Subject: a right hand for our hire robots

We rent out humanoid robots to exhibitions, training centres and light assembly shops. We need a dexterous five-finger right hand for them, 1,000 a year. Hirers lean on the fingers, knock them on benches and hang things from them, and our depots must be able to change a damaged finger or thumb with hand tools.

Each finger must bend on its own, and the thumb must swing from beside the palm to face the fingers. We need a grip of 10 N at each fingertip and 15 N at the thumb tip. The hand must carry a 5 kg bucket by its handle. A load of 8 kg (78 N), square on any finger or thumb pad and in any position, must do no damage. Each digit should close within a second. If the power fails, the hand must keep its hold. The robot needs to read back the position and grip force of each digit.

The open hand may be 240 mm long from the wrist face, 90 mm wide across the palm without the thumb, and 35 mm thick at the knuckles. It may weigh 600 g. The forearm is full, so nothing of the hand can go in there. The hand works indoors, in the dry, eight hours a day, with a grip about every half minute.

The forearm is 53 mm in diameter at its end and carries a 38 mm spigot, 8 mm long, with four radial M3 threads at 90 degrees, 4 mm from the shoulder. One cable runs outside it to the back of the wrist. It brings 24 V at 2 A at most (48 W) and RS485, and ends in a five-pin GX12 plug.

We expect the maker to have what any robotics firm has: machining, sheet metal, casting, forging, printing, plastic and metal moulding, heat treatment, coating and electronics assembly, with suppliers of motors, gears, actuators, bearings, springs, cables and fasteners.

---

**What the pads ask of the drives**

Two loads set this hand. The grip, 10 N on a finger and 15 N on the thumb, sizes the drives. The 78 N lean sizes the structure, because it is nearly eight times what a finger has to press. With the forearm full, every drive must lie inside the hand.

A servo at every joint would mean twelve. At about 30 g each they take 360 g of the 600 g, and a 63.7 mm servo cannot lie in a 32 mm phalanx. So I use six bought linear servos: one for each finger and two for the thumb, 180 g in all. Rigid links turn the outer joints. A cord could couple them too, but it only pulls, so each joint would need a second cord or a strong return spring. The servos have self-locking screws, which hold the grip without power, and each one reports its position and force.

**Four servos side by side**

The in-line servo is 10.8 mm wide and 13.2 mm deep, with 100 N at stall and 10 mm of stroke. The folded type gives 150 N but is 24.8 mm deep. Within 35 mm, less two 1.6 mm covers and a 1.5 mm palm pad, it leaves 5.5 mm. The board with plugs on both faces takes 4.8 mm of that, which leaves 0.7 mm for every clearance. I take the in-line type for the fingers and pay for it in force.

The knuckles stand at a 19.2 mm pitch, fanned from +2 to -6 degrees. The fan brings the closest servo tails to 15 mm apart, which still leaves a rib between them. Each rod pushes a 7.2 mm crank on the back of the proximal bone and uses 9.65 mm of stroke for 85 degrees. The mean lever is 9.65 / 1.48 rad = 6.5 mm, or 0.65 N m at stall.

With the finger open the lever is only 4.6 mm, and the index pad moves 106 mm per radian of the knuckle, since the middle joint turns too. That gives 100 x 4.6 / 106 = 4.3 N, and 4.2 N on the longer middle finger. I estimate 6.6 N half closed and 5.5 N closed. A crank scaled up for 10 N would need about 22 mm of stroke. The fingers miss their grip target, and I report that as it is. For 10 N they need stronger motors, with 100 x 10 / 4.2 = 238 N at stall before friction; merely geared down, these servos would take 1.3 s to close. They are their maker's strongest and the ribs leave no width, so a longer servo has to be found or made to order.

The coupling link is 32.3 mm between its pins and 2 mm thick, from the palm side of the knuckle to the back of the distal bone. Two small extension springs beside it take up the play of its pins.

**Where the 8 kg goes**

On an open finger the lean must not reach the servo. Two heels on the bone rest on ledges of the knuckle bracket, 6.85 mm behind the pivot on average. For the middle finger that is 78 x 111 / 6.85 = 1,260 N. Each ledge takes 630 N at 0.85 mm from its root, which is about 105 MPa in bending. A sharp corner there may yield locally, so it has a 0.3 mm fillet; with a factor of 2 for that I estimate 210 MPa. The heels have a 0.3 mm chamfer to clear the fillet and meet the ledges over 2 x 0.9 x 2.3 mm, so they bear about 304 MPa. PC-ABS would crush there, so the bones and brackets are milled 7075 with a yield of 503 MPa, and the plastic round them is only a skin. Past the distal bone's 15 mm tang, the PC-ABS shell alone carries the middle fingertip's 78 N x 28.5 mm = 2.2 N m; its stress has to be worked out.

The same load bends the palm. Just past the neck it makes 78 N x 170 mm = 13.3 N m. The frame's two rails there, 4 x 13 mm each, would see 59 MPa alone. That is about the strength of PC-ABS, so a frame of these sections cannot be moulded in it. I mill one 7075 frame, with ribs between the servos that tie the knuckle bar to a wall at the servo tails. A steel strap holds the outer ends of the four tail screws, so they work in double shear.

**A thumb on two axes**

The thumb's first segment is 56 mm long, too short for the in-line servo, so here the folded one fits: 42.5 mm long, between two steel cheeks. It pushes the middle segment on a 12.2 mm crank. Two base links make the first segment follow, and a third link curls the tip. The mean lever is 9.85 / 0.654 = 15 mm, so stall gives 2.26 N m. The pad moves about 165 mm per radian, which makes 13.7 N on average; I estimate 13 N open and 15.5 N closed, before friction. A torsion spring on the base pivot takes up play. Open, a link pin rests in a cradle of each cheek, which keeps the lean off this servo too. The pin moves 9.1 mm per radian, so the cradles share 78 x 165 / 9.1 = 1,410 N. On 1 x 2.5 mm each that is 283 MPa, which spring-hard 301 bears.

The second folded servo lies across the heel of the palm and swings the thumb through 75 degrees, from beside the palm to face the fingers. Its mean lever of 7.4 mm gives 1.11 N m at stall. The bracket stops the swing at both ends.

**Skins, pins and wires**

At 1,000 hands a year the neck, covers and digit shells repay moulds. They are PC-ABS, 1.6 mm thick on the palm and 2 mm on the neck, with draft on the drawn faces. The grip faces are moulded NBR. Index and ring share one distal shell; the middle and little fingers have their own lengths. Links, cheeks, lever and strap are laser-cut 301 spring sheet, with the pivot holes reamed. The rod ends are small forks, moulded in stainless steel and then tapped and reamed. Pins, nuts and bushes are turned.

A grip every half minute is about 960 a day, so the bending joints turn on 2.5 mm steel pins in greased bronze bushes. Each pin's nut tightens on a shoulder of the pin and cannot pinch the joint.

The wrist flange is turned 6061 with a 38 mm bore, free for its full 8 mm, because the screws in its floor are countersunk. The GX12 socket sits in the back of the neck under a guard ring. Its lead runs through the frame's stem to a 59 x 24.5 mm board on the palm side, which makes 8 V at 5 A. Six servos at 2 A would want 12 A, so the controller lets two stall at once and tightens a fist in turns; the screws hold the rest. Each finger's lead has a loop behind the knuckle that rolls out as the finger is drawn forward, which bares its plug.

**Building it and changing a finger**

Neck and flange go on the frame first, then thumb bracket, swing servo, board and palm shell. The thumb hangs on one shaft. The fingers come last as finished units, followed by the strap and the back cover.

To change a finger, the depot takes off the back cover and the strap with its screws, undoes four M2 screws, lifts the finger off its seat, draws it forward and unplugs it. The thumb's plug lies under the middle finger's servo, so for the thumb that finger is drawn forward first. Then the depot pulls the plug, takes off two clips, loosens two set screws and slides out the shaft. A new digit has to be calibrated.

**Against the email**

- Length 218 mm, palm 80 mm wide, 31.7 mm thick at the knuckles with its pad: met as drawn. That leaves 240 - 218 = 22 mm of length for longer finger servos and the overload releases, to be worked out.
- Mass: 540 g by design, and small parts could add 20 g. Met as drawn; that leaves 40 g for the stronger motors, the overload releases and the length they add, to be weighed.
- Finger grip of 10 N: missed, 4.2 to 6.6 N at stall.
- Thumb grip of 15 N: missed when open (13 N); closed, 15.5 N before friction, so to be tested. Its servo needs 150 x 15 / 13 = 173 N at stall, plus what friction and a longer thumb take. Gearing down for the 173 N alone slows closing to 0.76 x 173 / 150 = 0.88 s, so it may need a stronger motor too.
- 5 kg bucket: met if the handle loads all four fingers evenly, close to the palm. Each finger then takes 12.3 N at 15 to 25 mm from its knuckle, at most 0.31 N m, against 70 N x 5.8 mm = 0.41 N m rated when hooked. An uneven share, or a handle further out or in fewer fingers: to be tested, once the maker has given the servo's holding load.
- 8 kg lean: missed as asked. Open digits carry it on their stops, if the plastic fingertips prove strong enough. A bent finger has no stop, and its servo would see up to about 1,900 N; the thumb's would see up to about 900 N. Each of these five servos needs an overload release at its rod, set just above stall, that lets the digit open onto its stop. It must give way by up to 9.65 mm in a finger and 9.85 mm in the thumb, but the forks have only 8.5 and 5.5 mm from rod to pin, so palm and thumb must grow longer; by how much has to be worked out.
- Knocks on benches: not shown. A blow on a finger's back drives it closed, where that release doesn't help; one that yields both ways has to be worked out.
- Closing within a second: met as drawn at free speed, 9.65 / 18 = 0.54 s for a finger and 9.85 / 13 = 0.76 s for the thumb. With the servos that the grip needs, and under load, to be tested.
- Hold without power, position and force feedback: met. Joint angles are worked out from the servos. While a release has given way those angles are wrong, so the controller must spot it by the servo's force.
- 24 V, RS485, forearm and plug: met by size (53 mm ring, 38 x 8 mm bore, M3 screws at 4 mm); the bore's fit needs your spigot's tolerance. The 48 W limit leaves 8 W for the board and its converter's losses when the 8 V rail gives its full 40 W: to be tested. For two of the stronger finger motors to stall at once, each may draw 5 / 2 = 2.5 A, which is also the limit of its plug: to be checked.
- Depot repair with hand tools: met for the exchange itself; how a depot calibrates the new digit has to be worked out.
- Eight-hour duty: to be tested, the servos first.

Other weak spots stay open: the swing keeps an estimated 1 to 1.4 degrees of play; does your assembly work allow that? A 15 N push sideways on the open thumb asks 15 x 91 mm = 1.4 N m, more than the swing drive has, so its servo needs a release too. The knuckles are not sealed, which dry indoor use allows.

The fillet runs along the loaded face of each ledge; the corners at the ledge's two ends stay sharp. Whether the full lean marks them is to be tested, with 78 N on each open finger of the first hand.

The model that follows still has the weaker servos and rigid rods. Both hold up its release, until the hand reaches your grip forces and takes your 8 kg in every position.

design.py (build123d, millimetres) builds the pieces and their assembly, and ends with product, the parts list, where each made piece names the folder of its shop programs. Its other words: bodies: what moves as one, the first standing still; joins: how the copies of a body hold; joints: a tree, each at 0 in the pose drawn; stops: copies that meet at the end of a range; loops: pins that close a linkage; springs: their two ends; cables: drawn only; order: each copy with the way it comes from, and how far; show: about six seconds of the product at work; stands: false if it is held, hung or bolted down; mounted: what a wall, door or bench holds; part_of: the larger machine; yearly: how many are made in a year; spec: the ratings, loads, sizes and flows of such a product; drives: what moves each axis; tools: tool points with their payload. Part 1 of 3:

FILE: design.py
"""Five-finger dexterous right hand: twelve joints, six linear servos, rigid coupling links.

Hand frame: x from the wrist face to the fingers, y out of the palm, z toward the thumb.
Each link of a digit has x along it and z along its pivot.
"""
import cmath
import math
from bisect import bisect
from functools import cache
from itertools import accumulate

from build123d import *


def polar(radius, angle):
    """A point in the plane of a linkage, as a complex number."""
    return cmath.rect(radius, math.radians(angle))


AXIS_HEIGHT = 40.6
DRAFT, LEAD_IN = math.tan(math.radians(1.5)), 0.3

RING_D, RING_L, WRIST_BORE, FLANGE_L, FLANGE_EDGE = 53, 8, 38, 11, 0.4
MOUNT_X, MOUNT_HOLE, MOUNT_BORE, MOUNT_BORE_DEPTH = 4, 3.5, 6, 2.5
SPIGOT_D = 51
FLANGE_SCREWS = [(y, z) for y in (-5.5, 3.5) for z in (-10.5, 10.5)]
FLANGE_DOWELS, FLANGE_SINK = [(-1, -5), (-1, 5)], 6.9  # the ISO 10642 heads lie under the floor of the bore
SUNK_HEAD_D = 6.72
OUTLET_X, OUTLET_SEAT, OUTLET_WALL, OUTLET_D, OUTLET_L, OUTLET_RECESS = 23, -21.5, 2, 19.6, 7, (16, 4)
OUTLET_POCKET, OUTLET_HOLE = OUTLET_D + 0.4, 12.2  # GX12 panel hole
OUTLET_SLOT = (2, 1)  # for the key that tightens the ring

# Neck and palm: x, back, palm, little side, thumb side, fullness of back and of palm, widest line
SEAM, NECK_END = -3, 40
NECK_BEVEL = (3, 0.9)  # length and depth, down to the ring
WALL, NECK_WALL = 1.6, 2
NECK = [(RING_L, -27.7, 27.7, -27.7, 27.7, 2, 2, 0), (19, -27.3, 27.3, -27.3, 27.3, 2, 2, 0),
        (30, -24, 24.6, -26, 26.7, 2.15, 2.1, -1.5), (NECK_END, -19.5, 22.5, -25.2, 26.2, 2.3, 2.3, SEAM)]
PALM = [(*row, SEAM) for row in (
    (NECK_END, -19.5, 22.5, -25.2, 26.2, 2.3, 2.3), (43, -18.2, 22.3, -26.6, 28.6, 2.5, 2.5), (47, -17, 22, -29.8, 32.2, 2.8, 2.9),
    (52, -16.1, 21.8, -33.3, 34.7, 3.2, 3.4), (58, -15.8, 21.6, -36.1, 36.3, 3.7, 4.2), (66, -15.8, 21.2, -36.9, 37.3, 4.1, 4.4),
    (80, -15.8, 18.5, -37.7, 37.9, 4.5, 3.4), (98, -15.9, 15.5, -39, 38.5, 4.6, 3), (118, -16, 14.2, -40.2, 39, 4.6, 4.3),
    (127, -16, 13.8, -40.6, 39.2, 4.6, 4.5), (132, -15.2, 13.4, -40.2, 38.8, 4.6, 4.5), (136, -13.6, 13, -39.2, 37.8, 4.6, 4.5))]
SCALLOP_FROM, SCALLOP_TO, SCALLOP_DEPTH = 116, 133, 2
COVER_CREST, COVER_VALLEY = -2, -4.2  # the cover's wavy edge, from the knuckle axis
PALM_FRONT = [(125.9, -37.2), (127.6, -16), (127.6, 36.4)]  # x, z
SIDE_END, FRONT_SILL, POST_END = 130.5, 7.2, 130.7
COVER_SCREW_Y = -7
COVER_SCREWS = [(71.5, 34.6), (116.3, 36.2), (76, -34.7), (114, -37.2)]  # x, and z of the frame's ear
SHELL_SCREWS = [(114.2, 7, 18.2), (114.2, 7, -18), (82, 4, -32.4), (45, 4, -20)]  # x, y of the seat, z
SHELL_SCREW_L, SHELL_HEADS = 13, (-0.8, -0.8, -4.3, -1.5)  # y under each head; every hole ends 1.3 or more under the skin
WINDOW_X, WINDOW_Z, WINDOW_TOP = (48.5, 78), (15, 32), 18.5
# The thumb's hollow at its floor and over the palm: y, from x, to x, from z, corner radius, flare
SCOOP = [(7.5, WINDOW_X[0], 66, WINDOW_Z[0], 2, 57), (24, 44.5, 111, WINDOW_Z[0] - 0.8, 30, 22)]
LEAD_GRIP_X, LEAD_GRIP_Y = 83, 4.9

# Palm pad
PAD_T, PAD_GROOVE = 1.5, 0.5
PAD_HEEL = [(99.5, 36.6), (95, 22), (88, 12), (76, 5.5), (61, 0), (52.5, -8), (50, -20), (53, -29), (63, -33.8), (90, -36.2), (122.5, -37.6)]  # x, z
PAD_GROOVE_Z, PAD_GROOVE_W = (-39, -24, 2, 20, 32), (3.6, 3.3, 2.2, 1.4, 1.1)  # the grooves fan out and widen toward the little finger
PAD_GROOVE_FIRST, PAD_GROOVE_LAST, PAD_GROOVES = (110, 113, 120, 121.3, 120.5), (62, 68, 87, 98.5, 102), 8

# Frame, all of it
FRAME_BACK, FRAME_FACE, BAR_FACE, EAR_TOP, LIP_H, LIP_T, LIP_CLEAR = -1.5, 4, 7, -9, 1, 2, 0.1
FRAME_RIB_END, SHELL_NOTCH, CUTTER_R = 108, 6.4, 3.1
BAR_CROWN, BAR_CROWN_Z, BOSS_POCKET = 9.5, (-32, 31), 2.7
STEM_W, STEM_Y, STEM_FOOT, STEM_RAIL, STEM_WINDOW_END = 28, (-9, 7), 9, 4, 48
STEM_CHANNEL, STEM_CHANNEL_FLOOR = 9, -3.6
RELIEF_D, NECK_RELIEFS = 3.4, [(NECK_END + 0.7, side * (STEM_W / 2 + 1.5)) for side in (1, -1)]
TAIL_WALL, TAIL_WALL_END, PILLAR_W, PILLAR_THREAD, STRAP_T, STRAP_HOLE = (54.6, 61.4), 4, 6, 9, 2, 3.2
SERVO_WINDOW, SERVO_FLOOR, NOSE_CHANNEL, GROOVE_FLOOR, SOCKET_FLOOR = 11.8, 1.6, 11, 0.8, 2.8

# Fingers: knuckle x, knuckle z, fan, length from the middle joint to the tip
FINGERS = {"index": (136.5, 28.2, 2, 47), "middle": (136.5, 9, 0, 49.5), "ring": (136.5, -10.2, -3, 47), "little": (135.7, -29.4, -6, 40)}
FINGER_PITCH, PROXIMAL_L = 19.2, 32
FINGER_OPEN, FINGER_TRAVEL, FINGER_POSES = 3.3, 85, (85, 78, 77, 75)
CRANK, ANCHOR, DISTAL_ARM = polar(7.2, -142), polar(6, 135), polar(5.6, -145)
TONGUE_W, BONE_W, LINK_T, PLAY = 6, 8.6, 2, 0.1
EYE_R, CRANK_EYE_R, BOSS_R, EAR_R, LINK_W = 2.2, 2.5, 3, 4.2, 2.6
WEB_BACK, WEB = -6.65, [(-1.8, 1), (22, 0.5)]  # y of the proximal bone's back, then x and half thickness of its web
# Open, a finger rests with the heels of its bone on two ledges of its bracket, which take a load on the pad past the servo
HEEL_X, HEEL_Y, HEEL_THROAT, LEDGE_X, LEDGE_H, PIN_RELIEF = -8.4, 2.8, 2.1, (-8, -5.7), 3.4, 1.6
LEDGE_FILLET = 0.3  # at the root of each ledge's loaded face; the heels have a chamfer of that size to clear it
BROW_X, BROW_Y, BROW_R = (-4.1, 6), 4.9, 5.5  # a brow on each side plate carries that load over the knuckle pin
# Two springs beside each link pull the distal bone open with 3 to 14 N mm, twice its weight's moment at least, and so take up its play.
# They are wound without initial tension, pull with 0.4 to 1.5 N and bend their loops to 1260 MPa at most
SPRING_POST, SPRING_Z, SPRING_SLOT = complex(4, -2.1), 2.05, 2.8
SPRING_PIN_D, SPRING_PIN_L, SPRING_PIN_WALL, SPRING_PIN_CHAMFER, SPRING_PIN_SLOT = 1.5, 8, 0.3, 0.35, 0.18  # ISO 8752
SPRING_WIRE, SPRING_D, SPRING_COILS, SPRING_FREE = 0.25, 1.9, 60, 23.2  # the free length counts over the loops
SPRING_LOOPS, SPRING_TAIL = (1.2, 1.27), 4.3  # the loops' outer radii, and from the coils to the far loop's centre
FOOT_X, FOOT_W, FOOT_T, FOOT_TOP, FOOT_CHANNEL, UPSTAND_T, TONGUE_BACK = (-18.2, -10.4), 17, 2, -2.4, 9, 3.7, -2.05
COLLAR_L, COLLAR_W = 1.2, 12  # spreads the tongue's root into the foot
FOOT_HOLES = [(x, z) for x in (-16.4, -12.4) for z in (6.4, -6.4)]
# Digits: x, low y, high y, width, fullness of the low and the high side
PROXIMAL = [(-6.6, -8.8, 3.4, 14, 3.6, 3.4), (-4.6, -10, 5.6, 14.8, 3.3, 3.3), (-2, -10.7, 7.2, 15.2, 3, 3.2), (2, -11.1, 8.1, 15.4, 2.8, 3.1),
            (8, -11, 8.4, 15.5, 2.7, 3), (17, -10.4, 7.2, 15.2, 2.9, 3.1), (26, -9.5, 5.7, 14.8, 3.4, 3.6), (37, -8.8, 5.4, 14.4, 3.4, 3.8)]
PROXIMAL_END, PROXIMAL_HOOD, ROOT_SLOT_END, PROXIMAL_BEVEL = 26.3, 29, 7, (3, 2)
EAR_BOSS_R, EAR_BOSS_W, EAR_BOSS_EDGE = 4, 15.4, 0.6
SLEEVE_EDGE = [(2.2, -13, 0), (5, -13, 0), (9.5, -3.6, 4), (23.2, -6.4, 6), (27.4, -13, 0), (28.8, -13, 0), (24.6, -1.5, 8), (21.8, 11, 0), (8.9, 11, 0)]
DISTAL_ROOT = [(-4, -9, 5, 14.4, 3.2, 3.2), (9, -7.9, 5.3, 13.4, 3, 2.8)]
DISTAL_TIP = [(-25, -6.4, 4.4, 12.4, 3, 2.7), (-16, -4.6, 6.2, 12.5, 3, 2.5), (-8, -2.5, 7, 12, 3, 2.4), (-3.5, -1.2, 6.2, 10.4, 2.8, 2.3),
              (-1, 0.1, 4.7, 7.2, 2.4, 2.2), (0, 1.8, 3, 2.4, 2, 2)]  # x from the tip
CAP_L, TANG_L, TANG_SHOULDER, SLOT_END = 20, 15, 0.6, 2.8
RUBBER_T, RIB_H, RIB_W, RIB_LEAN = 0.9, 0.4, 0.9, 35
ROOT_RIBS, TIP_RIBS = (9.5, 13, 16.5), (6.5, 10, 13.5, 17)  # from the middle joint and from the tip; the little finger lacks the last

# Thumb: x along the hand and y away from the swing axis, about the base pivot
SWING_AXIS, THUMB_X, THUMB_OFFSET = (18, 22.5), 60, 13
SWING_OUT, SWING_TRAVEL = 15, 75
THUMB_L, THUMB_MIDDLE_L = 56, 23
THUMB_OPEN, THUMB_TRAVEL, THUMB_POSE, MIDDLE_OPEN, MIDDLE_POSE, END_POSE = 52, 37.5, 21, 14.5, -25.5, -25
MIDDLE_ARM, CHEEK_ANCHOR = polar(6.7, 107), complex(50.8, -6.2)
CARRIER_ANCHOR, MIDDLE_CRANK, END_ARM, THUMB_TAIL = polar(8.8, -25), polar(12.2, 110.5), polar(7.2, 108), complex(1.05, 6.6)
SWING_X, SWING_CRANK, SWING_CRANK_OUT, SWING_TAIL_Y = 62, 8, -151, 10.5
LUGS, LUG_T, LUG_R, HUB = (50, 66), 3.6, 5, 3
# The swing lever, from the swing axis: its seat and its screw along the carrier, its heel and its horn across it
LEVER_SEAT, LEVER_SCREW, LEVER_SCREW_L, LEVER_HEEL, LEVER_HORN = 4.5, 6.5, 6, (-5.4, -3.4), (1, 5)
HORN_POCKET = (LEVER_SCREW + 1.5, LEVER_HORN[0] - 0.5)  # its end and its floor in the carrier
SADDLE_END, SADDLE_ROOM = 58.4, 9  # the carrier's hub meets this saddle at both ends of the swing
BEARING_SEAT, BRACKET_FLOOR, BRACKET_THREAD, SWING_PLAY = 5, 2.5, 6, 0.25
SWING_BUSH_L, BEARING_FLANGE_D, BEARING_FLANGE, SET_SCREW_X, SET_SCREW_L = LUG_T + SWING_PLAY - PLAY / 2, 7.6, 0.8, -3.9, 4
# A torsion spring on the base pivot opens the thumb with 34 to 62 N mm, more than its weight asks, and so takes up its play
COIL_WIRE, COIL_R, COIL_PITCH, COIL_TURNS, COIL_LEGS, COIL_FREE, COIL_SLOT, COIL_FLOOR = 0.8, 2.5, 0.85, 6, (4.5, 6.5), 85, 6.6, 20
CLIP_SPAN, CLIP_GROOVE, CLIP_LAND = LUGS[1] + LUG_T - LUGS[0] + 2 * BEARING_FLANGE + PLAY, (2.3, 0.7), 0.8  # DIN 6799 grooves
SWING_SHAFT_L = CLIP_SPAN + 2 * (CLIP_GROOVE[1] + CLIP_LAND)
THUMB_BRACKET_SCREWS = [(51.8, 19.5), (51.8, 25.5), (67.8, 17.3)]
THUMB_BONE_W, CHEEK_Z, BASE_LINK_Z, SHEET_T = 11, 5.6, 6.8, 1
CHEEK = [(-3.2, -3.2, 3), (12, -3.2, 3), (18, -9, 3), (40, -8.8, 0), (54, -8.8, 2.6), (THUMB_L + 5.6, 3.2, 3), (54, 3.2, 0.8), (50.2, 9.4, 1),
         (-1.4, 9.4, 2.6)]  # x, y, radius
CHEEK_CRADLE, CHEEK_WINDOW = 2.6, (20, 41, -4.5, 5.5, 3)
THUMB = [(-6.3, -3.2, 4.4, 15, 4, 4), (-5, -5.2, 8.6, 17.6, 4, 4), (-2.5, -6.8, 12, 19, 4.4, 4.2), (2, -9.4, 14.4, 19.6, 4.6, 4.6),
         (13, -13.9, 15.6, 19.8, 4.8, 5), (32, -13.4, 17.3, 20.6, 4.6, 5.8), (42, -12.6, 18, 22.2, 4.4, 6.6), (49, -11.6, 18.1, 22.4, 4.4, 7),
         (56, -9.8, 17.6, 22.4, 4.6, 7), (63, -9, 16.8, 22.4, 4.6, 7)]
THUMB_MOUTH = [(62.2, 22, 0), (60.1, 13.6, 0), (55, 15.2, 12), (47.6, 13, 5), (46.4, 7, 8), (48, 2, 1), (51.2, 2.2, 0.6), (51.2, -2.2, 2),
               (56.2, -6.6, 1), (52, -16, 0), (66, -16, 0), (66, 22, 0)]
THUMB_PAD_EDGE = [(18, -18, 0), (16, -6.4, 2), (22, -2, 15), (33, 4.2, 5), (41.5, -1.5, 6), (45, -18, 0)]
LINK_GUIDES = [(17, -4.5), (31, 0)]
THUMB_SCREWS, THUMB_SCREW_SEAT, SLEEVE_NUT_AF, THUMB_WALL = [complex(2.4, 12.2), complex(44.8, 15.6)], 7.2, 3.2, 1.2
THUMB_MIDDLE = [(-15, -3, 6, 18.6, 5, 5), (-12, -5, 10.6, 19.1, 5, 5), (-8, -7, 13.7, 19.2, 5, 5), (-4, -8, 15.3, 19.2, 4.6, 5), (0, -8.4, 15.7, 19.2, 4.2, 5),
                (5, -8.3, 14.8, 19, 3.8, 4.6), (12, -7.8, 12.8, 18.2, 3.4, 3.8), (20, -7.2, 10.6, 16.6, 3.4, 3.4), (28, -6.6, 7.5, 15, 3.4, 3.4)]
HOOD_R, HOOD_END, MIDDLE_ROOM_W = 15.7, -2.5, 15.8
THUMB_MIDDLE_ROOT = [(-18, -12, 0), (4.8, -12, 0), (4.6, -4.4, 1), (-2.5, -4.2, 3), (-5.1, -1.2, 3), (-10, -1.2, 4), (-13.6, 3.6, 3), (-13, 7.4, 4),
                     (-8, 12.6, 10), (HOOD_END, 14.2, 0), (HOOD_END, 20, 0), (-18, 20, 0)]
BAND_EDGE = [(5.6, -11, 0), (18.6, -11, 0), (18.2, 1, 4), (21.2, 4.8, 4), (19, 17, 0), (15, 17, 0), (7.2, 9.4, 4), (7.8, 2.6, 5), (5.2, -2.4, 4)]
THUMB_TIP = [(-1, -6.2, 9, 15, 3, 3), (3, -7.1, 8, 15.6, 2.8, 3), (9, -8.3, 6.6, 15.8, 2.6, 3), (16, -9.2, 4, 15, 2.5, 3),
             (21, -8, 2.2, 13.2, 2.4, 2.8), (24.3, -5.8, 0.7, 9.6, 2.2, 2.4), (25.7, -3.4, -2, 3, 2, 2)]
THUMB_TIP_ROOT = [(-3, 12, 0), (-3, -10, 0), (2.2, -10, 0), (5, -1.5, 5), (3.6, 3.6, 5), (0, 12, 0)]

# Pivots, all greased: a pin of 2.5, with an M2 collar nut that seats on its shoulder; links turn on hardened ISO 8734 dowels
PIN_D, PIN_RUN, PIN_HEAD_D, PIN_HEAD_H, PIN_SLOT = 2.5, 0.03, 4.2, 1, (1, 0.4)
NUT_AF, NUT_H, DOWEL_D, DOWEL_RUN, DOWEL_PRESS = 4, 1.3, 2, 2.03, 1.98
NUT_COLLAR_D, NUT_COLLAR_L, NUT_MOUTH, PIN_TIP, PIN_RUNOUT = 3.2, 0.9, (2.1, 1), NUT_H + 0.15, 0.9
PIN_THREAD_L = NUT_COLLAR_L + PIN_TIP
SHAFT_D, SHAFT_RUN, SHAFT_SLIP, SHAFT_PRESS = 3, 3.03, 3.02, 2.98
BUSH_D, BUSH_PRESS, SHORT_BUSH_L, LONG_BUSH_L = 3.5, 0.03, 2.2, TONGUE_W + PLAY
CRANK_BUSH_D, CRANK_BUSH_L, SPACER_BUSH_L = 3, LINK_T + PLAY, CHEEK_Z + SHEET_T - LINK_T / 2 - PLAY
SHORT_GRIP, LONG_GRIP = 12.4, 17.6

# Servos, with the origin at the tail eye and x toward the rod
INLINE_L, FOLDED_L, STROKE, ROD_D, ROD_L = 63.7, 42.5, 10, 5, 13
# Each fork is drawn tight on a shim, picked from 0.05 to 0.4 thick so that it lines up and its digit reaches the open stop.
# Half a turn is 0.25; fingers and swing keep 0.35 of their stroke in hand. The thumb's bend keeps 0.15, and so closes 0.4 degrees less at worst.
ROD_END_L, LONG_ROD_END_L, SHIM_T, STROKE_SPARE = 5.5, 8.5, 0.2, 0.18  # from the rod's face to the pin; the spare is that at the open end
FORK_THREAD, FORK_DRILL, FORK_POINT = 2.8, 3.65, 0.75  # depth of a fork's M3 and of its tap drill's full diameter, and the drill's point
CASE_W, INLINE_H, FOLDED_H, BALL_D, BALL_W, TAIL_R, TAIL_Y = 10.8, 13.2, 24.8, 5, 3, 3.4, -6.8
INLINE_OUTLET, FOLDED_OUTLET, STUD_L = (11.7, 9.05), (13, -12.5), 5
LEAD_D, LOOP_R, LOOP_X, LOOP_Y = 1.5, 4.6, -24, 3.15  # a lead of four twisted PTFE cores, and its loop behind a knuckle

# Main board, with x across the palm and y toward the fingers; the servos' sockets face the back cover
BOARD_X, BOARD_Y, BOARD_W, BOARD_L, BOARD_T = 87, 5.5, 59, 24.5, 1
BOARD_HOLES, BOARD_THREAD = [(-16.7, 9.25), (17.9, 10), (0.2, 21)], 5
SOCKET_Y, FINGER_SOCKET_Y, INLET_AT, GAP_PAD_AT, GAP_PAD = 3.6, 3.9, 1.4, (-17.3, 18), (6, 12, 2)
SOCKETS = {"index": 25.1, "middle": 12.8, "ring": -7.6, "little": -24, "thumb": 5.1, "swing": -15.6}

BOTTOM = (Align.CENTER, Align.CENTER, Align.MIN)
TOP = (Align.CENTER, Align.CENTER, Align.MAX)
PLAN = Plane.XZ  # sketches in x and z; its normal points to the back


# ---------------------------------------------------------------- linkages in the pose

def angle_of(way):
    return math.degrees(cmath.phase(way))


def xy(point):
    return point.real, point.imag


def at(point, angle=0, z=0):
    return Pos(point.real, point.imag, z) * Rot(0, 0, angle)


FINGER_LINK_L = abs((PROXIMAL_L + DISTAL_ARM) * polar(1, FINGER_OPEN) - ANCHOR)
FINGER_TAIL = complex(round((CRANK * polar(1, FINGER_OPEN)).real - INLINE_L - LONG_ROD_END_L - STROKE_SPARE, 2), TAIL_Y)


def four_bar(pose):
    """A finger's link and distal bone in the knuckle's frame, with the proximal bone at that angle."""
    joint, arm = polar(PROXIMAL_L, pose), abs(DISTAL_ARM)
    diagonal = ANCHOR - joint
    turn = angle_of(diagonal) + math.degrees(math.acos((arm ** 2 + abs(diagonal) ** 2 - FINGER_LINK_L ** 2) / (2 * arm * abs(diagonal))))
    return at(ANCHOR, angle_of(polar(arm, turn) - diagonal)), at(joint, turn - angle_of(DISTAL_ARM))


def spring_span(pose):
    """From a finger's spring post to the pin of its distal bone, in the proximal bone's frame."""
    pin = (Rot(0, 0, -pose) * four_bar(pose)[1] * at(DISTAL_ARM)).position
    return complex(pin.X, pin.Y) - SPRING_POST


SPRING_SPANS = [spring_span(pose) for pose in FINGER_POSES]
SPRING_LENGTHS = [abs(SPRING_SPANS[0]) + sum(SPRING_LOOPS)] + 3 * [(abs(SPRING_SPANS[1]) + abs(SPRING_SPANS[3])) / 2 + sum(SPRING_LOOPS)]
THUMB_KNUCKLE = polar(THUMB_L, THUMB_POSE)
BASE_LINK = THUMB_KNUCKLE + MIDDLE_ARM * polar(1, THUMB_POSE + MIDDLE_POSE) - CARRIER_ANCHOR
END_LINK = THUMB_L + (THUMB_MIDDLE_L + END_ARM * polar(1, END_POSE)) * polar(1, MIDDLE_POSE) - CHEEK_ANCHOR
THUMB_PUSH = THUMB_L + MIDDLE_CRANK * polar(1, MIDDLE_POSE) - THUMB_TAIL
COIL_LEG_ANGLE = THUMB_POSE + angle_of(THUMB_TAIL) - math.degrees(math.asin((COIL_R + (COIL_WIRE + SHAFT_D) / 2) / abs(THUMB_TAIL)))
COIL_WIND = 360 * COIL_TURNS + 180 + COIL_FLOOR - COIL_LEG_ANGLE
COIL_L = COIL_PITCH * COIL_WIND / 360
SWING_PIN = complex(*SWING_AXIS) + polar(SWING_CRANK, SWING_CRANK_OUT)
SWING_TAIL = complex(SWING_TAIL_Y, round(SWING_PIN.imag - FOLDED_L - ROD_END_L - STROKE_SPARE, 2))

KNUCKLES = {name: Pos(x, 0, z) * Rot(0, -fan, 0) for name, (x, z, fan, _) in FINGERS.items()}
KNUCKLES_IN_PLAN = [at(complex(x, z), fan) for x, z, fan, _ in FINGERS.values()]
TAIL_SCREWS = [xy(complex(x, z) + polar(FINGER_TAIL.real, fan)) for x, z, fan, _ in FINGERS.values()]
STRAP_SCREWS = [(sum(TAIL_WALL) / 2, (a[1] + b[1]) / 2) for a, b in (TAIL_SCREWS[:2], TAIL_SCREWS[2:])]
FOOT_SCREWS = [xy(complex(x, z) + complex(*hole) * polar(1, fan)) for x, z, fan, _ in FINGERS.values() for hole in FOOT_HOLES]
FINGER_GAPS = [FINGERS["middle"][1] + k * FINGER_PITCH for k in (0.5, -0.5, -1.5)]


# ---------------------------------------------------------------- sketches and sculpted bodies

def belt(*wheels):
    """The face inside a belt round circles (centre, radius), given anticlockwise."""
    spans = []
    for (a, ra), (b, rb) in zip(wheels, wheels[1:] + wheels[:1]):
        out = (b - a) / abs(b - a) * cmath.exp(-1j * math.acos((ra - rb) / abs(b - a)))
        spans.append((a + ra * out, b + rb * out))
    with BuildSketch() as sketch:
        with BuildLine():
            for (start, end), (onward, _) in zip(spans, spans[1:] + spans[:1]):
                Line(xy(start), xy(end))
                TangentArc(xy(end), xy(onward), tangent=xy(end - start))
        make_face()
    return sketch.sketch


def outline(corners):
    """The face inside corners (x, y, radius)."""
    with BuildSketch() as sketch:
        with BuildLine():
            Polyline([corner[:2] for corner in corners], close=True)
        make_face()
        for x, y, radius in corners:
            if radius:
                fillet(sketch.vertices().sort_by_distance((x, y, 0))[0], radius)
    return sketch.sketch


def oblong(x0, x1, y0, y1, radius=0):
    return outline([(x0, y0, radius), (x1, y0, radius), (x1, y1, radius), (x0, y1, radius)])


def discs(d, *centres):
    with BuildSketch() as sketch:
        with Locations([c if isinstance(c, tuple) else xy(c) for c in centres]):
            Circle(d / 2)
    return sketch.sketch


def along_z(sketch, z0, z1, mode=Mode.ADD):
    return extrude(Pos(0, 0, z0) * sketch, z1 - z0, dir=(0, 0, 1), mode=mode)


def across(sketch, width, mode=Mode.ADD):
    return along_z(sketch, -width / 2, width / 2, mode)


def along_y(sketch, y0, y1, mode=Mode.ADD):
    """Extrudes a sketch in x and z."""
    return extrude(PLAN.offset(-y0) * sketch, y1 - y0, dir=(0, 1, 0), mode=mode)


def along_x(sketch, x0, x1, mode=Mode.ADD):
    """Extrudes a sketch in y and z."""
    return extrude(Plane.YZ.offset(x0) * sketch, x1 - x0, dir=(1, 0, 0), mode=mode)


def section(x, y0, y1, z0, z1, n0, n1, mid, pull="z", scallop=0, count=16):
    """A superellipse across x, in two halves that lean in from the parting by the draft."""
    centre, half = (z0 + z1) / 2, (z1 - z0) / 2

    def point(turn):
        c, s = round(math.cos(turn), 12), round(math.sin(turn), 12)
        high, n = (y1 - mid, n1) if c > 0 else (y0 - mid, n0)
        u, v = abs(c) ** (2 / n), abs(s) ** (2 / n)
        if pull == "y":
            v *= 1 - DRAFT * abs(high) * u / half
        if pull == "z":
            u *= 1 - DRAFT * half * v / abs(high)
        z = centre + math.copysign(half * v, s)
        valley = math.sin(math.pi * (z - FINGERS["middle"][1]) / FINGER_PITCH) ** 4
        between_knuckles = c < 0 and FINGERS["little"][1] < z < FINGERS["index"][1]
        return Vector(x, mid + high * u + scallop * valley * between_knuckles, z)

    edges = []
    for start in (0.5, 1.5) if pull == "y" else (0, 1):
        fine = [point(math.pi * (start + (1 - math.cos(math.pi * k / 400)) / 2)) for k in range(401)]
        run = [0, *accumulate((b - a).length for a, b in zip(fine, fine[1:]))]
        step = run[-1] / count
        spots = [(bisect(run, k * step) - 1, k * step) for k in range(1, count)]
        points = [fine[0], *(fine[i] + (fine[i + 1] - fine[i]) * ((s - run[i]) / (run[i + 1] - run[i])) for i, s in spots), fine[-1]]
        ways = [(fine[1] - fine[0]).normalized() * step, (fine[-1] - fine[-2]).normalized() * step]
        edges.append(Edge.make_spline(points, ways, parameters=list(range(count + 1)), scale=False))
    return Wire(edges)


def even(rows, count):
    """Rows at even steps, on curves that pass through the given ones and never overshoot them."""
    steps = [math.hypot(b[0] - a[0], max(abs(v - u) for u, v in zip(a[1:5], b[1:5]))) for a, b in zip(rows, rows[1:])]
    rates = [[(v - u) / h for u, v in zip(a, b)] for a, b, h in zip(rows, rows[1:], steps)]
    slopes = [rates[0], *([2 * p * q / (p + q) if p * q > 0 else 0 for p, q in zip(a, b)] for a, b in zip(rates, rates[1:])), rates[-1]]
    out = []
    for i in range(count):
        s, k = i * sum(steps) / (count - 1), 0
        while k < len(steps) - 1 and s > steps[k]:
            s, k = s - steps[k], k + 1
        t, h = s / steps[k], steps[k]
        out.append([(1 + 2 * t) * (1 - t) ** 2 * a + t * (1 - t) ** 2 * h * p + t * t * (3 - 2 * t) * b + t * t * (t - 1) * h * q
                    for a, b, p, q in zip(rows[k], rows[k + 1], slopes[k], slopes[k + 1])])
    return out


def inset(rows, wall, past=0.5):
    """The rows one wall further in (further out, if negative), running on past both ends."""
    out = []
    for k, row in enumerate(rows):
        a, b = rows[max(k - 1, 0)], rows[min(k + 1, len(rows) - 1)]
        sizes = [row[i] + wall * math.hypot(1, (b[i] - a[i]) / (b[0] - a[0])) * (1 if i % 2 else -1) for i in range(1, 5)]
        out.append((row[0] + past * ((k == len(rows) - 1) - (k == 0)), *sizes, *row[5:]))
    return out


def digit(rows):
    return [(x, y0, y1, -width / 2, width / 2, n0, n1, (y0 + y1) / 2) for x, y0, y1, width, n0, n1 in rows]


def skin(rows, pull="z", count=18):
    return Solid.make_loft([section(*row, pull) for row in even(rows, count)])


@cache
def palm_skin(wall=0, scalloped=False):
    def scallop(x):
        return scalloped * SCALLOP_DEPTH * math.sin(math.pi / 2 * min(max((x - SCALLOP_FROM) / (SCALLOP_TO - SCALLOP_FROM), 0), 1)) ** 2

    rows = even(inset(PALM, wall) if wall else PALM, 34)
    return Solid.make_loft([section(*row, "y", scallop(row[0]), 40 if scalloped else 20) for row in rows])


def grip_ribs(rows, places, side):
    """Low ribs across the gripping side of a pad, which arch toward the tip and fade out toward the flanks."""
    fine, ribs = even(rows, 200), []
    for x in places:
        _, y0, y1, z0, z1, n0, n1, mid = min(fine, key=lambda row: abs(row[0] - x))
        crest = y1 if side > 0 else y0
        y0, y1, mid = ((y - crest) / math.cos(math.radians(RIB_LEAN)) for y in (y0, y1, mid))
        arch = Face(section(0, y0, y1, 0.88 * z0, 0.88 * z1, n0, n1, mid)).split(Plane((0, mid / 2, 0), z_dir=(0, side, 0)))
        ribs.append(Solid.extrude(at(complex(x - RIB_W / 2, crest + side * RIB_H), -side * RIB_LEAN) * arch, (RIB_W, 0, 0)))
    return ribs


def channel(*stations):
    """The cored room for a bone: at each x its low crest, low corner, high corner, high crest, width and width of the crests."""
    with BuildPart() as room:
        for x, low, y0, y1, high, width, crest in stations:
            half = [(low, crest / 2), (y0, width / 2), (y1, width / 2), (high, crest / 2)]
            with BuildSketch(Plane.YZ.offset(x)):
                Polygon([(y, -z) for y, z in half] + half[::-1], align=None)
        loft(ruled=True)
    return room.part


def pivot_seat(centre, grip, round_seat=True):
    """The hole for a pivot pin, with a round or hexagon seat for its head below and a hexagon pocket for its nut above."""
    with BuildPart() as seat:
        across(discs(PIN_D + PLAY, centre), grip)
        with BuildSketch(Plane.XY.offset(grip / 2)), Locations(xy(centre)):
            RegularPolygon((NUT_AF + 0.15) / 2, 6, major_radius=False)
        extrude(amount=4)
        along_z(discs(NUT_COLLAR_D + PLAY, centre), 0, grip / 2)
        with BuildSketch(Plane.XY.offset(-grip / 2)), Locations(xy(centre)):
            if round_seat:
                Circle(PIN_HEAD_D / 2 + PLAY)
            else:
                RegularPolygon(PIN_HEAD_D / 2 + PLAY, 6, major_radius=False)
        extrude(amount=-4)
    return seat.part


def bores(d, width, *centres, both_ends=True):
    """Reamed holes through a width about z = 0, with a lead-in at the top or at both ends."""
    with BuildPart() as holes:
        with Locations([xy(centre) for centre in centres]):
            Cylinder(d / 2, width)
            with Locations((0, 0, width / 2)):
                Cone(d / 2, d / 2 + LEAD_IN, LEAD_IN, align=TOP)
        if both_ends:
            mirror(about=Plane.XY)
    return holes.part


# ---------------------------------------------------------------- wrist and palm

def make_wrist_flange():
    """Its axis is z here; x and y are the hand's y and z."""
    with BuildPart() as flange:
        Cylinder(RING_D / 2, RING_L, align=BOTTOM)
        Cylinder(SPIGOT_D / 2, FLANGE_L, align=BOTTOM)
        Cylinder(WRIST_BORE / 2, RING_L, align=BOTTOM, mode=Mode.SUBTRACT)
        rims = flange.edges().filter_by(GeomType.CIRCLE).group_by(Axis.Z)
        chamfer(rims[0] + rims[-1], FLANGE_EDGE)
        for angle in range(0, 360, 90):
            with Locations(Rot(0, 0, angle) * Pos(RING_D / 2, 0, MOUNT_X) * Rot(0, 90, 0)):
                CounterBoreHole(MOUNT_HOLE / 2, MOUNT_BORE / 2, MOUNT_BORE_DEPTH, depth=10)
        with Locations([Pos(x, y, RING_L) * Rot(180, 0, 0) for x, y in FLANGE_SCREWS]):
            CounterSinkHole(1.7, FLANGE_SINK / 2, counter_sink_angle=90)
        add(bores(SHAFT_RUN, 2 * FLANGE_L, *(complex(*dowel) for dowel in FLANGE_DOWELS)), mode=Mode.SUBTRACT)
    return flange.part


@cache
def neck_room(wall=NECK_WALL):
    with BuildPart() as room:
        add(skin(inset(NECK, wall), "x", 14))
        split(bisect_by=Plane.YZ.offset(NECK_END - wall), keep=Keep.BOTTOM)
        seat = OUTLET_SEAT + wall
        for x, width, draft in ((FLANGE_L + 0.5, OUTLET_D + 2 * wall - 0.6, -0.19), (NECK_END, OUTLET_D + 2 * wall + 1, 0.13)):  # flat behind the socket
            with BuildSketch(Plane.YZ.offset(x)):
                add(oblong(-30, seat + draft, -width / 2, width / 2))
        loft(mode=Mode.SUBTRACT)
    return room.part


def make_neck():
    length, depth = NECK_BEVEL
    with BuildPart() as neck:
        add(skin(NECK, "x", 14))
        add(neck_room(), mode=Mode.SUBTRACT)
        with BuildSketch():
            Polygon([(RING_L + k * length, NECK[0][2] + (j - 1) * depth) for k, j in ((-0.2, -0.2), (2, 2), (-0.2, 2))], align=None)
        revolve(axis=Axis.X, mode=Mode.SUBTRACT)
        along_x(oblong(STEM_Y[0] - 0.2, STEM_Y[1] + 0.2, -STEM_W / 2 - 0.2, STEM_W / 2 + 0.2), NECK_END - 3, NECK_END, Mode.SUBTRACT)
        along_y(discs(OUTLET_POCKET, (OUTLET_X, 0)), -30, OUTLET_SEAT, Mode.SUBTRACT)
        along_y(discs(OUTLET_HOLE, (OUTLET_X, 0)), -30, -15, Mode.SUBTRACT)
    return neck.part


def make_outlet_ring():
    """Screws on the GX12 socket (M12 x 1), clamps it to the neck and guards the plug's nut."""
    with BuildPart() as ring:
        Cylinder(OUTLET_D / 2, OUTLET_L, align=BOTTOM)
        with Locations((0, 0, OUTLET_L)):
            CounterBoreHole(6, OUTLET_RECESS[0] / 2, OUTLET_RECESS[1])
        chamfer(ring.edges().group_by(Axis.Z)[-1], 0.5)
        with Locations((0, 0, OUTLET_L)):
            Box(OUTLET_SLOT[0], OUTLET_D + 1, OUTLET_SLOT[1], align=TOP, mode=Mode.SUBTRACT)
    return ring.part


def make_back_cover():
    crests = [(x + COVER_CREST, z) for x, z, _, _ in FINGERS.values()]
    valleys = [((a[0] + b[0]) / 2 - COVER_CREST + COVER_VALLEY, z) for a, b, z in zip(crests, crests[1:], FINGER_GAPS)]
    edge = [(SIDE_END - 4, -43), *sorted(crests + valleys, key=lambda p: p[1]), (SIDE_END - 2, 42)]
    with BuildPart() as bosses:
        for x, z in COVER_SCREWS:
            for y, draft in ((COVER_SCREW_Y + 2.6, -0.03), (-17, 0.12)):
                with BuildSketch(PLAN.offset(-y)), Locations((x, z + math.copysign(4, z))):
                    Rectangle(5.6 + 2 * draft, 8 + 2 * draft)
            loft()
    with BuildPart() as cover:
        add(palm_skin(0, True))
        add(palm_skin(WALL, True) - bosses.part, mode=Mode.SUBTRACT)
        with BuildSketch(PLAN.offset(-SEAM)):
            with BuildLine():
                Spline(edge)
                Polyline(edge[-1], (NECK_END + 0.05, 42), (NECK_END + 0.05, -43), edge[0])
            make_face()
        extrude(amount=20, dir=(0.012, -1, 0), mode=Mode.INTERSECT)
        for x, z in COVER_SCREWS:
            side = math.copysign(1, z)
            with Locations(Plane((x, COVER_SCREW_Y, z + 5 * side), z_dir=(0, 0, side))):
                CounterBoreHole(0.9, 1.7, 4, depth=5.5)
    return cover.part


def palm_plan(back=0):
    return outline([(30, -50, 0), (PALM_FRONT[0][0] - back, -50, 0), *((x - back, z, 0) for x, z in PALM_FRONT[:2]), (PALM_FRONT[2][0] - back, 50, 0), (30, 50, 0)])


def thumb_scoop(grow=0):
    """The hollow in the heel of the palm through which the thumb swings."""
    with BuildPart() as scoop:
        for y, x0, x1, z, radius, flare in SCOOP:
            with BuildSketch(PLAN.offset(grow - y)):
                add(outline([(x0 - grow, z - grow, 1 + grow), (x1 + grow / 4, z - grow, radius + grow), (x1 + flare + grow / 4, 60, 0), (x0 - grow, 60, 0)]))
        loft(ruled=True)
    return scoop.part


@cache
def palm_room(wall=WALL):
    with BuildPart() as room:
        add(palm_skin(wall))
        extrude(PLAN.offset(-FRONT_SILL) * palm_plan(0.75 * wall), 30, dir=(-DRAFT, 1, 0), both=True, mode=Mode.INTERSECT)
        add(thumb_scoop(0.75 * wall), mode=Mode.SUBTRACT)
    return room.part


def finger_opening():
    with BuildPart() as opening:
        for y, draft in ((SEAM - 1, 0.6), (FRONT_SILL, 0)):
            with BuildSketch(PLAN.offset(-y)):
                add(oblong(BOARD_X + BOARD_L, 133 + draft, PALM_FRONT[0][1] - draft, PALM_FRONT[2][1] + draft))
        loft(ruled=True)
    return opening.part


def thumb_window():
    with BuildPart() as window:
        for y, draft in ((4, 0.45), (WINDOW_TOP, -0.35)):
            with BuildSketch(PLAN.offset(-y)):
                x0, x1, z0, z1 = WINDOW_X[0] + 0.4 - draft, WINDOW_X[1] - 0.5 + draft, WINDOW_Z[0] - 3, WINDOW_Z[1] + draft
                add(outline([(x0, z0, 0), (x1, z0, 0), (x1, z1, 2 + draft), (x0, z1, 5 + draft)]))
        loft(ruled=True)
    return window.part


def make_palm_shell():
    (_, little), _, (_, index) = PALM_FRONT
    front = outline([(SIDE_END, -50, 0), (140, -50, 0), (140, 50, 0), (SIDE_END, 50, 0), (SIDE_END, index - 0.05, 0), (PALM_FRONT[2][0], index - 0.05, 0),
                     (*PALM_FRONT[1], 0), (PALM_FRONT[0][0], little + 0.05, 0), (SIDE_END, little + 0.05, 0)])
    with BuildPart() as shell:
        add(palm_skin())
        extrude(PLAN.offset(-FRONT_SILL) * front, 30, dir=(-DRAFT, 1, 0), both=True, mode=Mode.SUBTRACT)
        add(thumb_scoop(), mode=Mode.SUBTRACT)
        add(palm_room() - shell_bosses(), mode=Mode.SUBTRACT)
        split(bisect_by=PLAN.offset(-SEAM - PLAY), keep=Keep.BOTTOM)
        add([finger_opening(), thumb_window()], mode=Mode.SUBTRACT)
        for z, shift in zip(FINGER_GAPS, (-0.1, 0.2, 0.6)):  # posts between the fingers, set to their fan
            for y, end, half in ((FRONT_SILL, POST_END, 1.1), (12, POST_END - 2, 0.9)):
                with BuildSketch(PLAN.offset(-y)):
                    add(outline([(126.3, z + shift - half, 0), (end, z + shift - half, 0.8), (end, z + shift + half, 0.8), (126.3, z + shift + half, 0)]))
            loft(ruled=True)
        for (x, y, z), head in zip(SHELL_SCREWS, SHELL_HEADS):
            with Locations(Plane((x, y, z), z_dir=(0, 1, 0))):
                Cone(0.91, 0.82, head + SHELL_SCREW_L + 0.6 - y, align=BOTTOM, mode=Mode.SUBTRACT)
    return shell.part


def shell_bosses():
    """Bosses for the screws, and a fork that grips the thumb's lead ahead of its plug."""
    mouth, floor, z_lead = LEAD_GRIP_Y - 1.1, LEAD_GRIP_Y + 0.9, SOCKETS["thumb"]
    slot = [(mouth, LEAD_D / 2), (mouth + 0.5, 0.46 * LEAD_D), (floor, 0.43 * LEAD_D)]
    with BuildPart() as bosses:
        for y, draft in ((mouth, 0), (20, 0.2)):
            with BuildSketch(PLAN.offset(-y)), Locations((LEAD_GRIP_X, z_lead)):
                Rectangle(1 + 2 * draft, 4 + 2 * draft)
        loft()
        along_x(outline([(y, z_lead + side * half, 0) for side in (1, -1) for y, half in slot[::side]]), LEAD_GRIP_X - 1, LEAD_GRIP_X + 1, Mode.SUBTRACT)
        for x, y, z in SHELL_SCREWS:
            with Locations(Plane((x, y, z), z_dir=(0, 1, 0))):
                Cone(2.25, 2.6, 18, align=BOTTOM)
    return bosses.part


def palm_pad_plan():
    with BuildSketch() as plan:
        with BuildLine():
            Spline(PAD_HEEL)
            Spline(PAD_HEEL[-1], (125.6, -16), (126.3, 10), (126, PAD_HEEL[0][1]))
            Line((126, PAD_HEEL[0][1]), PAD_HEEL[0])
        make_face()
        fillet(plan.vertices(), 2)
    return plan.sketch


def make_palm_pad():
    with BuildPart() as grooves:
        for k in range(PAD_GROOVES):
            line = [(a + (b - a) * k / (PAD_GROOVES - 1), z) for a, b, z in zip(PAD_GROOVE_FIRST, PAD_GROOVE_LAST, PAD_GROOVE_Z)]
            with BuildSketch(PLAN):
                with BuildLine():
                    near = Spline([(x - width / 2, z) for (x, z), width in zip(line, PAD_GROOVE_W)])
                    far = Spline([(x + width / 2, z) for (x, z), width in zip(line, PAD_GROOVE_W)])
                    Line(near @ 0, far @ 0)
                    Line(near @ 1, far @ 1)
                make_face()
            extrude(amount=-30)
        add(palm_skin(PAD_GROOVE - PAD_T), mode=Mode.SUBTRACT)
    with BuildPart() as pad:
        along_y(palm_pad_plan(), 1, 30)
        add(palm_skin(-PAD_T), mode=Mode.INTERSECT)
        add(palm_skin(), mode=Mode.SUBTRACT)
        add(grooves.part, mode=Mode.SUBTRACT)
    return pad.part


def frame_plan():
    front = FOOT_X[1] + LIP_T
    return outline([(FLANGE_L, -STEM_W / 2, 0), (NECK_END, -STEM_W / 2, 0), (NECK_END, -21, 1), (57, -33, 6), (72, -34.7, 0), (80, -34.7, 0), (100, -36.4, 0),
                    (110, -37.2, 0), (120, -37.2, 0), (FINGERS["little"][0] + front - 0.7, -36.8, 0), (FINGERS["ring"][0] + front, -14, 0),
                    (FINGERS["index"][0] + front, 36.2, 0), (110, 36.2, 0), (76, 34.6, 0), (67, 34.6, 0), (54, 32, 6), (NECK_END, 21, 1),
                    (NECK_END, STEM_W / 2, 0), (FLANGE_L, STEM_W / 2, 0)])


def tail_wall_plan():
    return oblong(*TAIL_WALL, TAIL_SCREWS[-1][1] - TAIL_WALL_END, TAIL_SCREWS[0][1] + TAIL_WALL_END, 2)


def make_tail_strap():
    """Holds the outer ends of the four tail screws, which so work in double shear. Its x and y are the hand's x and z."""
    with BuildPart() as strap:
        along_z(tail_wall_plan(), 0, STRAP_T)
        with Locations(TAIL_SCREWS + STRAP_SCREWS):
            Hole(STRAP_HOLE / 2)
    return strap.part

def make_palm_frame():
    """Five ribs beside the servos tie the knuckle bar to the tail wall, and the stem's rails run on into that wall."""
    tail, seat, bar = FINGER_TAIL.real, TAIL_Y + BALL_W / 2, BOARD_X + BOARD_L + 0.5
    with BuildPart() as frame:
        along_y(oblong(NECK_END, 130, -40, 40), FRAME_BACK, FRAME_FACE)
        along_y(oblong(FLANGE_L, NECK_END + 2, -STEM_W / 2, STEM_W / 2), *STEM_Y)
        along_y(oblong(NECK_END, STEM_WINDOW_END + 3, -STEM_W / 2, STEM_W / 2), STEM_Y[0], FRAME_BACK)  # rails
        along_y(outline([(NECK_END, -STEM_W / 2, 0), (TAIL_WALL[0], -STEM_W / 2, 1.6), (TAIL_WALL[0], -40, 0), (FRAME_RIB_END, -40, 0), (FRAME_RIB_END, 40, 0),
                         (TAIL_WALL[0], 40, 0), (TAIL_WALL[0], STEM_W / 2, 1.6), (NECK_END, STEM_W / 2, 0)]), seat, FRAME_BACK)  # tail wall and ribs
        along_y(oblong(bar, 130, -40, 40), FRAME_FACE, BAR_FACE)  # knuckle bar
        pockets = [belt((complex(x, z), BOSS_POCKET), (complex(bar - 1, z), BOSS_POCKET)) for x, _, z in SHELL_SCREWS[:2]]
        along_y((oblong(bar, 130, *BAR_CROWN_Z) & palm_plan(0.75 * WALL + 0.3)) - pockets, BAR_FACE, BAR_CROWN)
        along_y(oblong(bar - 0.5, 130, -25, 25), -12, SHELL_HEADS[0], Mode.SUBTRACT)  # seats of the shell screws
        along_y(oblong(SHELL_SCREWS[2][0] - SHELL_NOTCH / 2, SHELL_SCREWS[2][0] + SHELL_NOTCH / 2, -40, -25), -12, SHELL_HEADS[2], Mode.SUBTRACT)
        for x, z in COVER_SCREWS:
            along_y(oblong(x - 2.6, x + 2.6, z - 2.6, z + 2.6), EAR_TOP, FRAME_BACK)
        for _, z in STRAP_SCREWS:
            along_y(oblong(*TAIL_WALL, z - PILLAR_W / 2, z + PILLAR_W / 2), seat - BALL_W, seat)
        along_y(discs(6, (SWING_X, SWING_TAIL.imag)), FRAME_FACE, SWING_TAIL_Y - BALL_W / 2)
        along_y(discs(4.6, *((BOARD_X + v, u) for u, v in BOARD_HOLES)), FRAME_FACE, BOARD_Y)
        across_at, along_at = BOARD_HOLES[-1]
        along_y(oblong(BOARD_X + along_at, 120, across_at - 2.3, across_at + 2.3), FRAME_FACE, BOARD_Y)
        along_y(oblong(LUGS[0] - 2.5, LUGS[0] - 0.02, 18, 25), FRAME_FACE, BOARD_Y)  # fences for the thumb bracket
        along_y(oblong(55, 66, SWING_AXIS[1] + LUG_R + 0.02, 30), FRAME_FACE, BOARD_Y)
        along_y(frame_plan(), -12, 12, Mode.INTERSECT)
        along_y(discs(RELIEF_D, *NECK_RELIEFS), -12, 12, Mode.SUBTRACT)
        along_y(oblong(FLANGE_L + STEM_FOOT, STEM_WINDOW_END, STEM_RAIL - STEM_W / 2, STEM_W / 2 - STEM_RAIL, 5.2), -12, 12, Mode.SUBTRACT)
        along_y(discs(10.4, (OUTLET_X, 0)), -12, 12, Mode.SUBTRACT)  # clears the wrist socket's solder cups
        along_y(oblong(0, OUTLET_X, -STEM_CHANNEL / 2, STEM_CHANNEL / 2), -12, STEM_CHANNEL_FLOOR, Mode.SUBTRACT)  # passes their lead as the neck goes on
        along_y(oblong(NECK_END, 72, INLET_AT - 1.8, INLET_AT + 1.8), GROOVE_FLOOR, 12, Mode.SUBTRACT)
        along_y(oblong(TAIL_WALL[1] - 1, LEAD_GRIP_X + 1, INLET_AT - 6, INLET_AT + 6, 1.6), GROOVE_FLOOR, 12, Mode.SUBTRACT)
        along_y(oblong(BOARD_X - 10, BOARD_X + 6.5, SOCKETS["little"], SOCKETS["ring"]), SOCKET_FLOOR, 12, Mode.SUBTRACT)
        along_y(oblong(BOARD_X - 2.5, BOARD_X + 9.5, SOCKETS["thumb"] - 3, SOCKETS["middle"] + 3, CUTTER_R), -12, 12, Mode.SUBTRACT)  # lets two plugs through
        for place in KNUCKLES_IN_PLAN:
            along_y(place * oblong(tail + 2.9, -50, -SERVO_WINDOW / 2, SERVO_WINDOW / 2, CUTTER_R), seat, SERVO_FLOOR, Mode.SUBTRACT)
            along_y(place * oblong(tail + 7.2, -28, -SERVO_WINDOW / 2, SERVO_WINDOW / 2, CUTTER_R), -12, 12, Mode.SUBTRACT)
            along_y(place * oblong(-40, 0, -NOSE_CHANNEL / 2, NOSE_CHANNEL / 2), -12, FRAME_FACE, Mode.SUBTRACT)
            along_y(place * oblong(FOOT_X[0] - 0.15, FOOT_X[1] + 0.03, -10, 10), -12, FRAME_FACE, Mode.SUBTRACT)
            along_y(place * oblong(FOOT_X[0], 0, -12, 12), -12, FRAME_FACE - LIP_H, Mode.SUBTRACT)
            along_y(place * oblong(FOOT_X[1] + 0.03, 0, -NOSE_CHANNEL / 2, NOSE_CHANNEL / 2) & frame_plan(), FRAME_FACE - LIP_H, FRAME_FACE)  # the lip takes the thrust all across
        along_y(discs(3, *TAIL_SCREWS), -12, 12, Mode.SUBTRACT)
        along_y(discs(3, (SWING_X, SWING_TAIL.imag)), SWING_TAIL_Y - BALL_W / 2 - PILLAR_THREAD, 12, Mode.SUBTRACT)
        along_y(discs(3, *STRAP_SCREWS), -12, seat - BALL_W + PILLAR_THREAD, Mode.SUBTRACT)
        along_y(discs(2, *FOOT_SCREWS), -12, 12, Mode.SUBTRACT)
        along_y(discs(2, *((BOARD_X + v, u) for u, v in BOARD_HOLES)), BOARD_Y - BOARD_THREAD, 12, Mode.SUBTRACT)
        along_y(discs(2.2, *THUMB_BRACKET_SCREWS), -12, 12, Mode.SUBTRACT)
        along_y(discs(2.4, *((x, z) for x, _, z in SHELL_SCREWS)), -12, 12, Mode.SUBTRACT)
        for x, z in COVER_SCREWS:
            along_z(discs(1.6, (x, COVER_SCREW_Y)), z - 3, z + 3, Mode.SUBTRACT)
        along_x(discs(3, *FLANGE_SCREWS), FLANGE_L, FLANGE_L + 6.5, Mode.SUBTRACT)
        along_x(discs(SHAFT_PRESS, *FLANGE_DOWELS), FLANGE_L, FLANGE_L + STEM_FOOT + 1, Mode.SUBTRACT)
    return frame.part


def make_main_board():
    with BuildPart() as board:
        along_z(oblong(-BOARD_W / 2, BOARD_W / 2, 0, BOARD_L), 0, BOARD_T)
        with Locations(BOARD_HOLES):
            Hole(1.1)
    return board.part


# ---------------------------------------------------------------- fingers

def make_knuckle_bracket():
    """A block on four screws, hollowed for the servo's nose and rod; its tongue reaches over the frame's lip."""
    (rear, front), over_lip = FOOT_X, FRAME_FACE - LIP_H - LIP_CLEAR
    stop = [(x, HEEL_Y / math.cos(math.radians(FINGER_OPEN)) + x * math.tan(math.radians(FINGER_OPEN)), 0) for x in LEDGE_X]
    ledge = outline(stop + [(x, HEEL_Y + LEDGE_H, 1) for x in LEDGE_X[::-1]])
    low, side, reach = stop[0][1], TONGUE_W / 2, TONGUE_W / 2 + 2 * LEDGE_FILLET
    root = outline([(low - 1, -side, 0), (low, -side, LEDGE_FILLET), (low, -reach, 0), (low + 1, -reach, 0),
                    (low + 1, reach, 0), (low, reach, 0), (low, side, LEDGE_FILLET), (low - 1, side, 0)])
    with BuildPart() as bracket:
        across(oblong(rear, front, FOOT_TOP, FRAME_FACE), FOOT_W)
        for floor, end in ((FRAME_FACE - FOOT_T, front - UPSTAND_T), (TONGUE_BACK, front)):
            along_x(oblong(-8, floor, -FOOT_CHANNEL / 2, FOOT_CHANNEL / 2, 1.6), rear, end, Mode.SUBTRACT)
        across(belt((0j, BOSS_R), (ANCHOR, EYE_R + 0.1), (complex(LEDGE_X[0] + 1, HEEL_Y + LEDGE_H - 1), 1), (complex(LEDGE_X[0] + 1), 1)), TONGUE_W)
        across(oblong(front, 0, TONGUE_BACK, over_lip), TONGUE_W)
        across(oblong(front, front + COLLAR_L, TONGUE_BACK, over_lip), COLLAR_W)
        across(ledge, BONE_W)
        extrude(Plane.YZ.offset(LEDGE_X[0]) * root, (LEDGE_X[1] - LEDGE_X[0]) / math.cos(math.radians(FINGER_OPEN)),
                dir=(*xy(polar(1, FINGER_OPEN)), 0))  # the fillets follow the slope of the ledges
        across(oblong(LEDGE_X[0] + 1, 5, -5, 8), LINK_T + 2 * PLAY, Mode.SUBTRACT)
        add(bores(BUSH_D, TONGUE_W, 0j), mode=Mode.SUBTRACT)
        add(bores(DOWEL_PRESS, TONGUE_W, ANCHOR, both_ends=False), mode=Mode.SUBTRACT)
        along_y(discs(2.2, *FOOT_HOLES), FOOT_TOP, FRAME_FACE, Mode.SUBTRACT)
    return bracket.part


def make_proximal_bone():
    """Two side plates, joined along the back by a web that runs out into the crank lug. Each has a heel, a brow, and a relief for the ends of the distal link pin."""
    hump, pin = (CRANK + complex(3.3, 0.4), 2), SPRING_POST + spring_span(FINGER_OPEN)
    web = [(complex(x, WEB_BACK + r), r) for x, r in WEB]
    throat, low = xy(CRANK + complex(HEEL_THROAT, HEEL_THROAT))
    with BuildPart() as bone:
        with BuildSketch(Plane.XY.offset(TONGUE_W / 2 + PLAY)) as plate:
            add(belt((0j, BOSS_R), *web, (complex(PROXIMAL_L), 2.7)))
            add(outline([(HEEL_X, HEEL_Y, 0.4), (HEEL_X, low, 2), (throat, low, HEEL_THROAT), (throat, WEB_BACK + 0.1, 1.5), (0, WEB_BACK + 0.1, 0),
                         (BROW_X[1], HEEL_Y, 0), (0, BROW_Y, BROW_R), (BROW_X[0], HEEL_Y, BROW_R)]))
            fillet(plate.vertices().sort_by_distance((BROW_X[1], HEEL_Y, 0))[0], BROW_R)
            add(belt((pin, PIN_RELIEF), (pin + polar(5, -50), PIN_RELIEF + 0.6)), mode=Mode.SUBTRACT)
        extrude(amount=(BONE_W - TONGUE_W) / 2 - PLAY)
        mirror(about=Plane.XY)
        across(belt(*web), TONGUE_W + 2 * PLAY)
        across(belt((CRANK, CRANK_EYE_R), web[0], hump), LINK_T)
        across(belt(*web, hump), LINK_T)
        inner = TONGUE_W / 2 + PLAY + LEDGE_FILLET  # where the heels' flats begin, past their chamfers
        along_x(outline([(HEEL_Y - 1, inner - 1, 0), (HEEL_Y + 1, inner + 1, 0), (HEEL_Y + 1, -inner - 1, 0), (HEEL_Y - 1, 1 - inner, 0)]),
                HEEL_X - 1, LEDGE_X[1] + 0.5, Mode.SUBTRACT)
        add(bores(PIN_D, BONE_W, 0j, complex(PROXIMAL_L)), mode=Mode.SUBTRACT)
        add(bores(CRANK_BUSH_D, LINK_T, CRANK, both_ends=False), mode=Mode.SUBTRACT)
        across(discs(SPRING_PIN_D, SPRING_POST), BONE_W, Mode.SUBTRACT)
    return bone.part


def end_bone(profile, arm, slot=LINK_T + 2 * PLAY):
    """A tongue on a bush, slotted for the link that turns it."""
    with BuildPart() as bone:
        across(profile, TONGUE_W)
        across(oblong(-10, SLOT_END, -12, 12), slot, Mode.SUBTRACT)
        add(bores(BUSH_D, TONGUE_W, 0j), mode=Mode.SUBTRACT)
        add(bores(DOWEL_PRESS, TONGUE_W, arm, both_ends=False), mode=Mode.SUBTRACT)
    return bone.part


def make_distal_bone():
    return end_bone(belt((0j, BOSS_R - PLAY), (DISTAL_ARM, EYE_R), (complex(TANG_L - 2.5, -1.3), 2.5)), DISTAL_ARM, SPRING_SLOT)


def finger_spring(length):
    """Along z from its post, stretched to that length. The far loop lies at the side, and hangs on the link's pin."""
    (near, far), side = SPRING_LOOPS, (SPRING_D - SPRING_WIRE) / 2
    coils = 2 * near, length - far - SPRING_TAIL
    with BuildPart() as spring:
        along_z(discs(SPRING_D, 0j) - discs(SPRING_D - 2 * SPRING_WIRE, 0j), *coils)
        for x, z, radius in ((0, near, near), (side, length - far, far)):
            along_x(discs(2 * radius, (0, z)) - discs(2 * (radius - SPRING_WIRE), (0, z)), x - SPRING_WIRE / 2, x + SPRING_WIRE / 2)
        with Locations((0, side / 2, coils[0])):
            Box(SPRING_WIRE, side, SPRING_WIRE)
        with Locations((side, 0, coils[1] - SPRING_WIRE)):
            Box(SPRING_WIRE, SPRING_WIRE, SPRING_TAIL + 1.5 * SPRING_WIRE - far, align=BOTTOM)
    return spring.part


def make_index_spring():
    return finger_spring(SPRING_LENGTHS[0])


def make_finger_spring():
    return finger_spring(SPRING_LENGTHS[1])
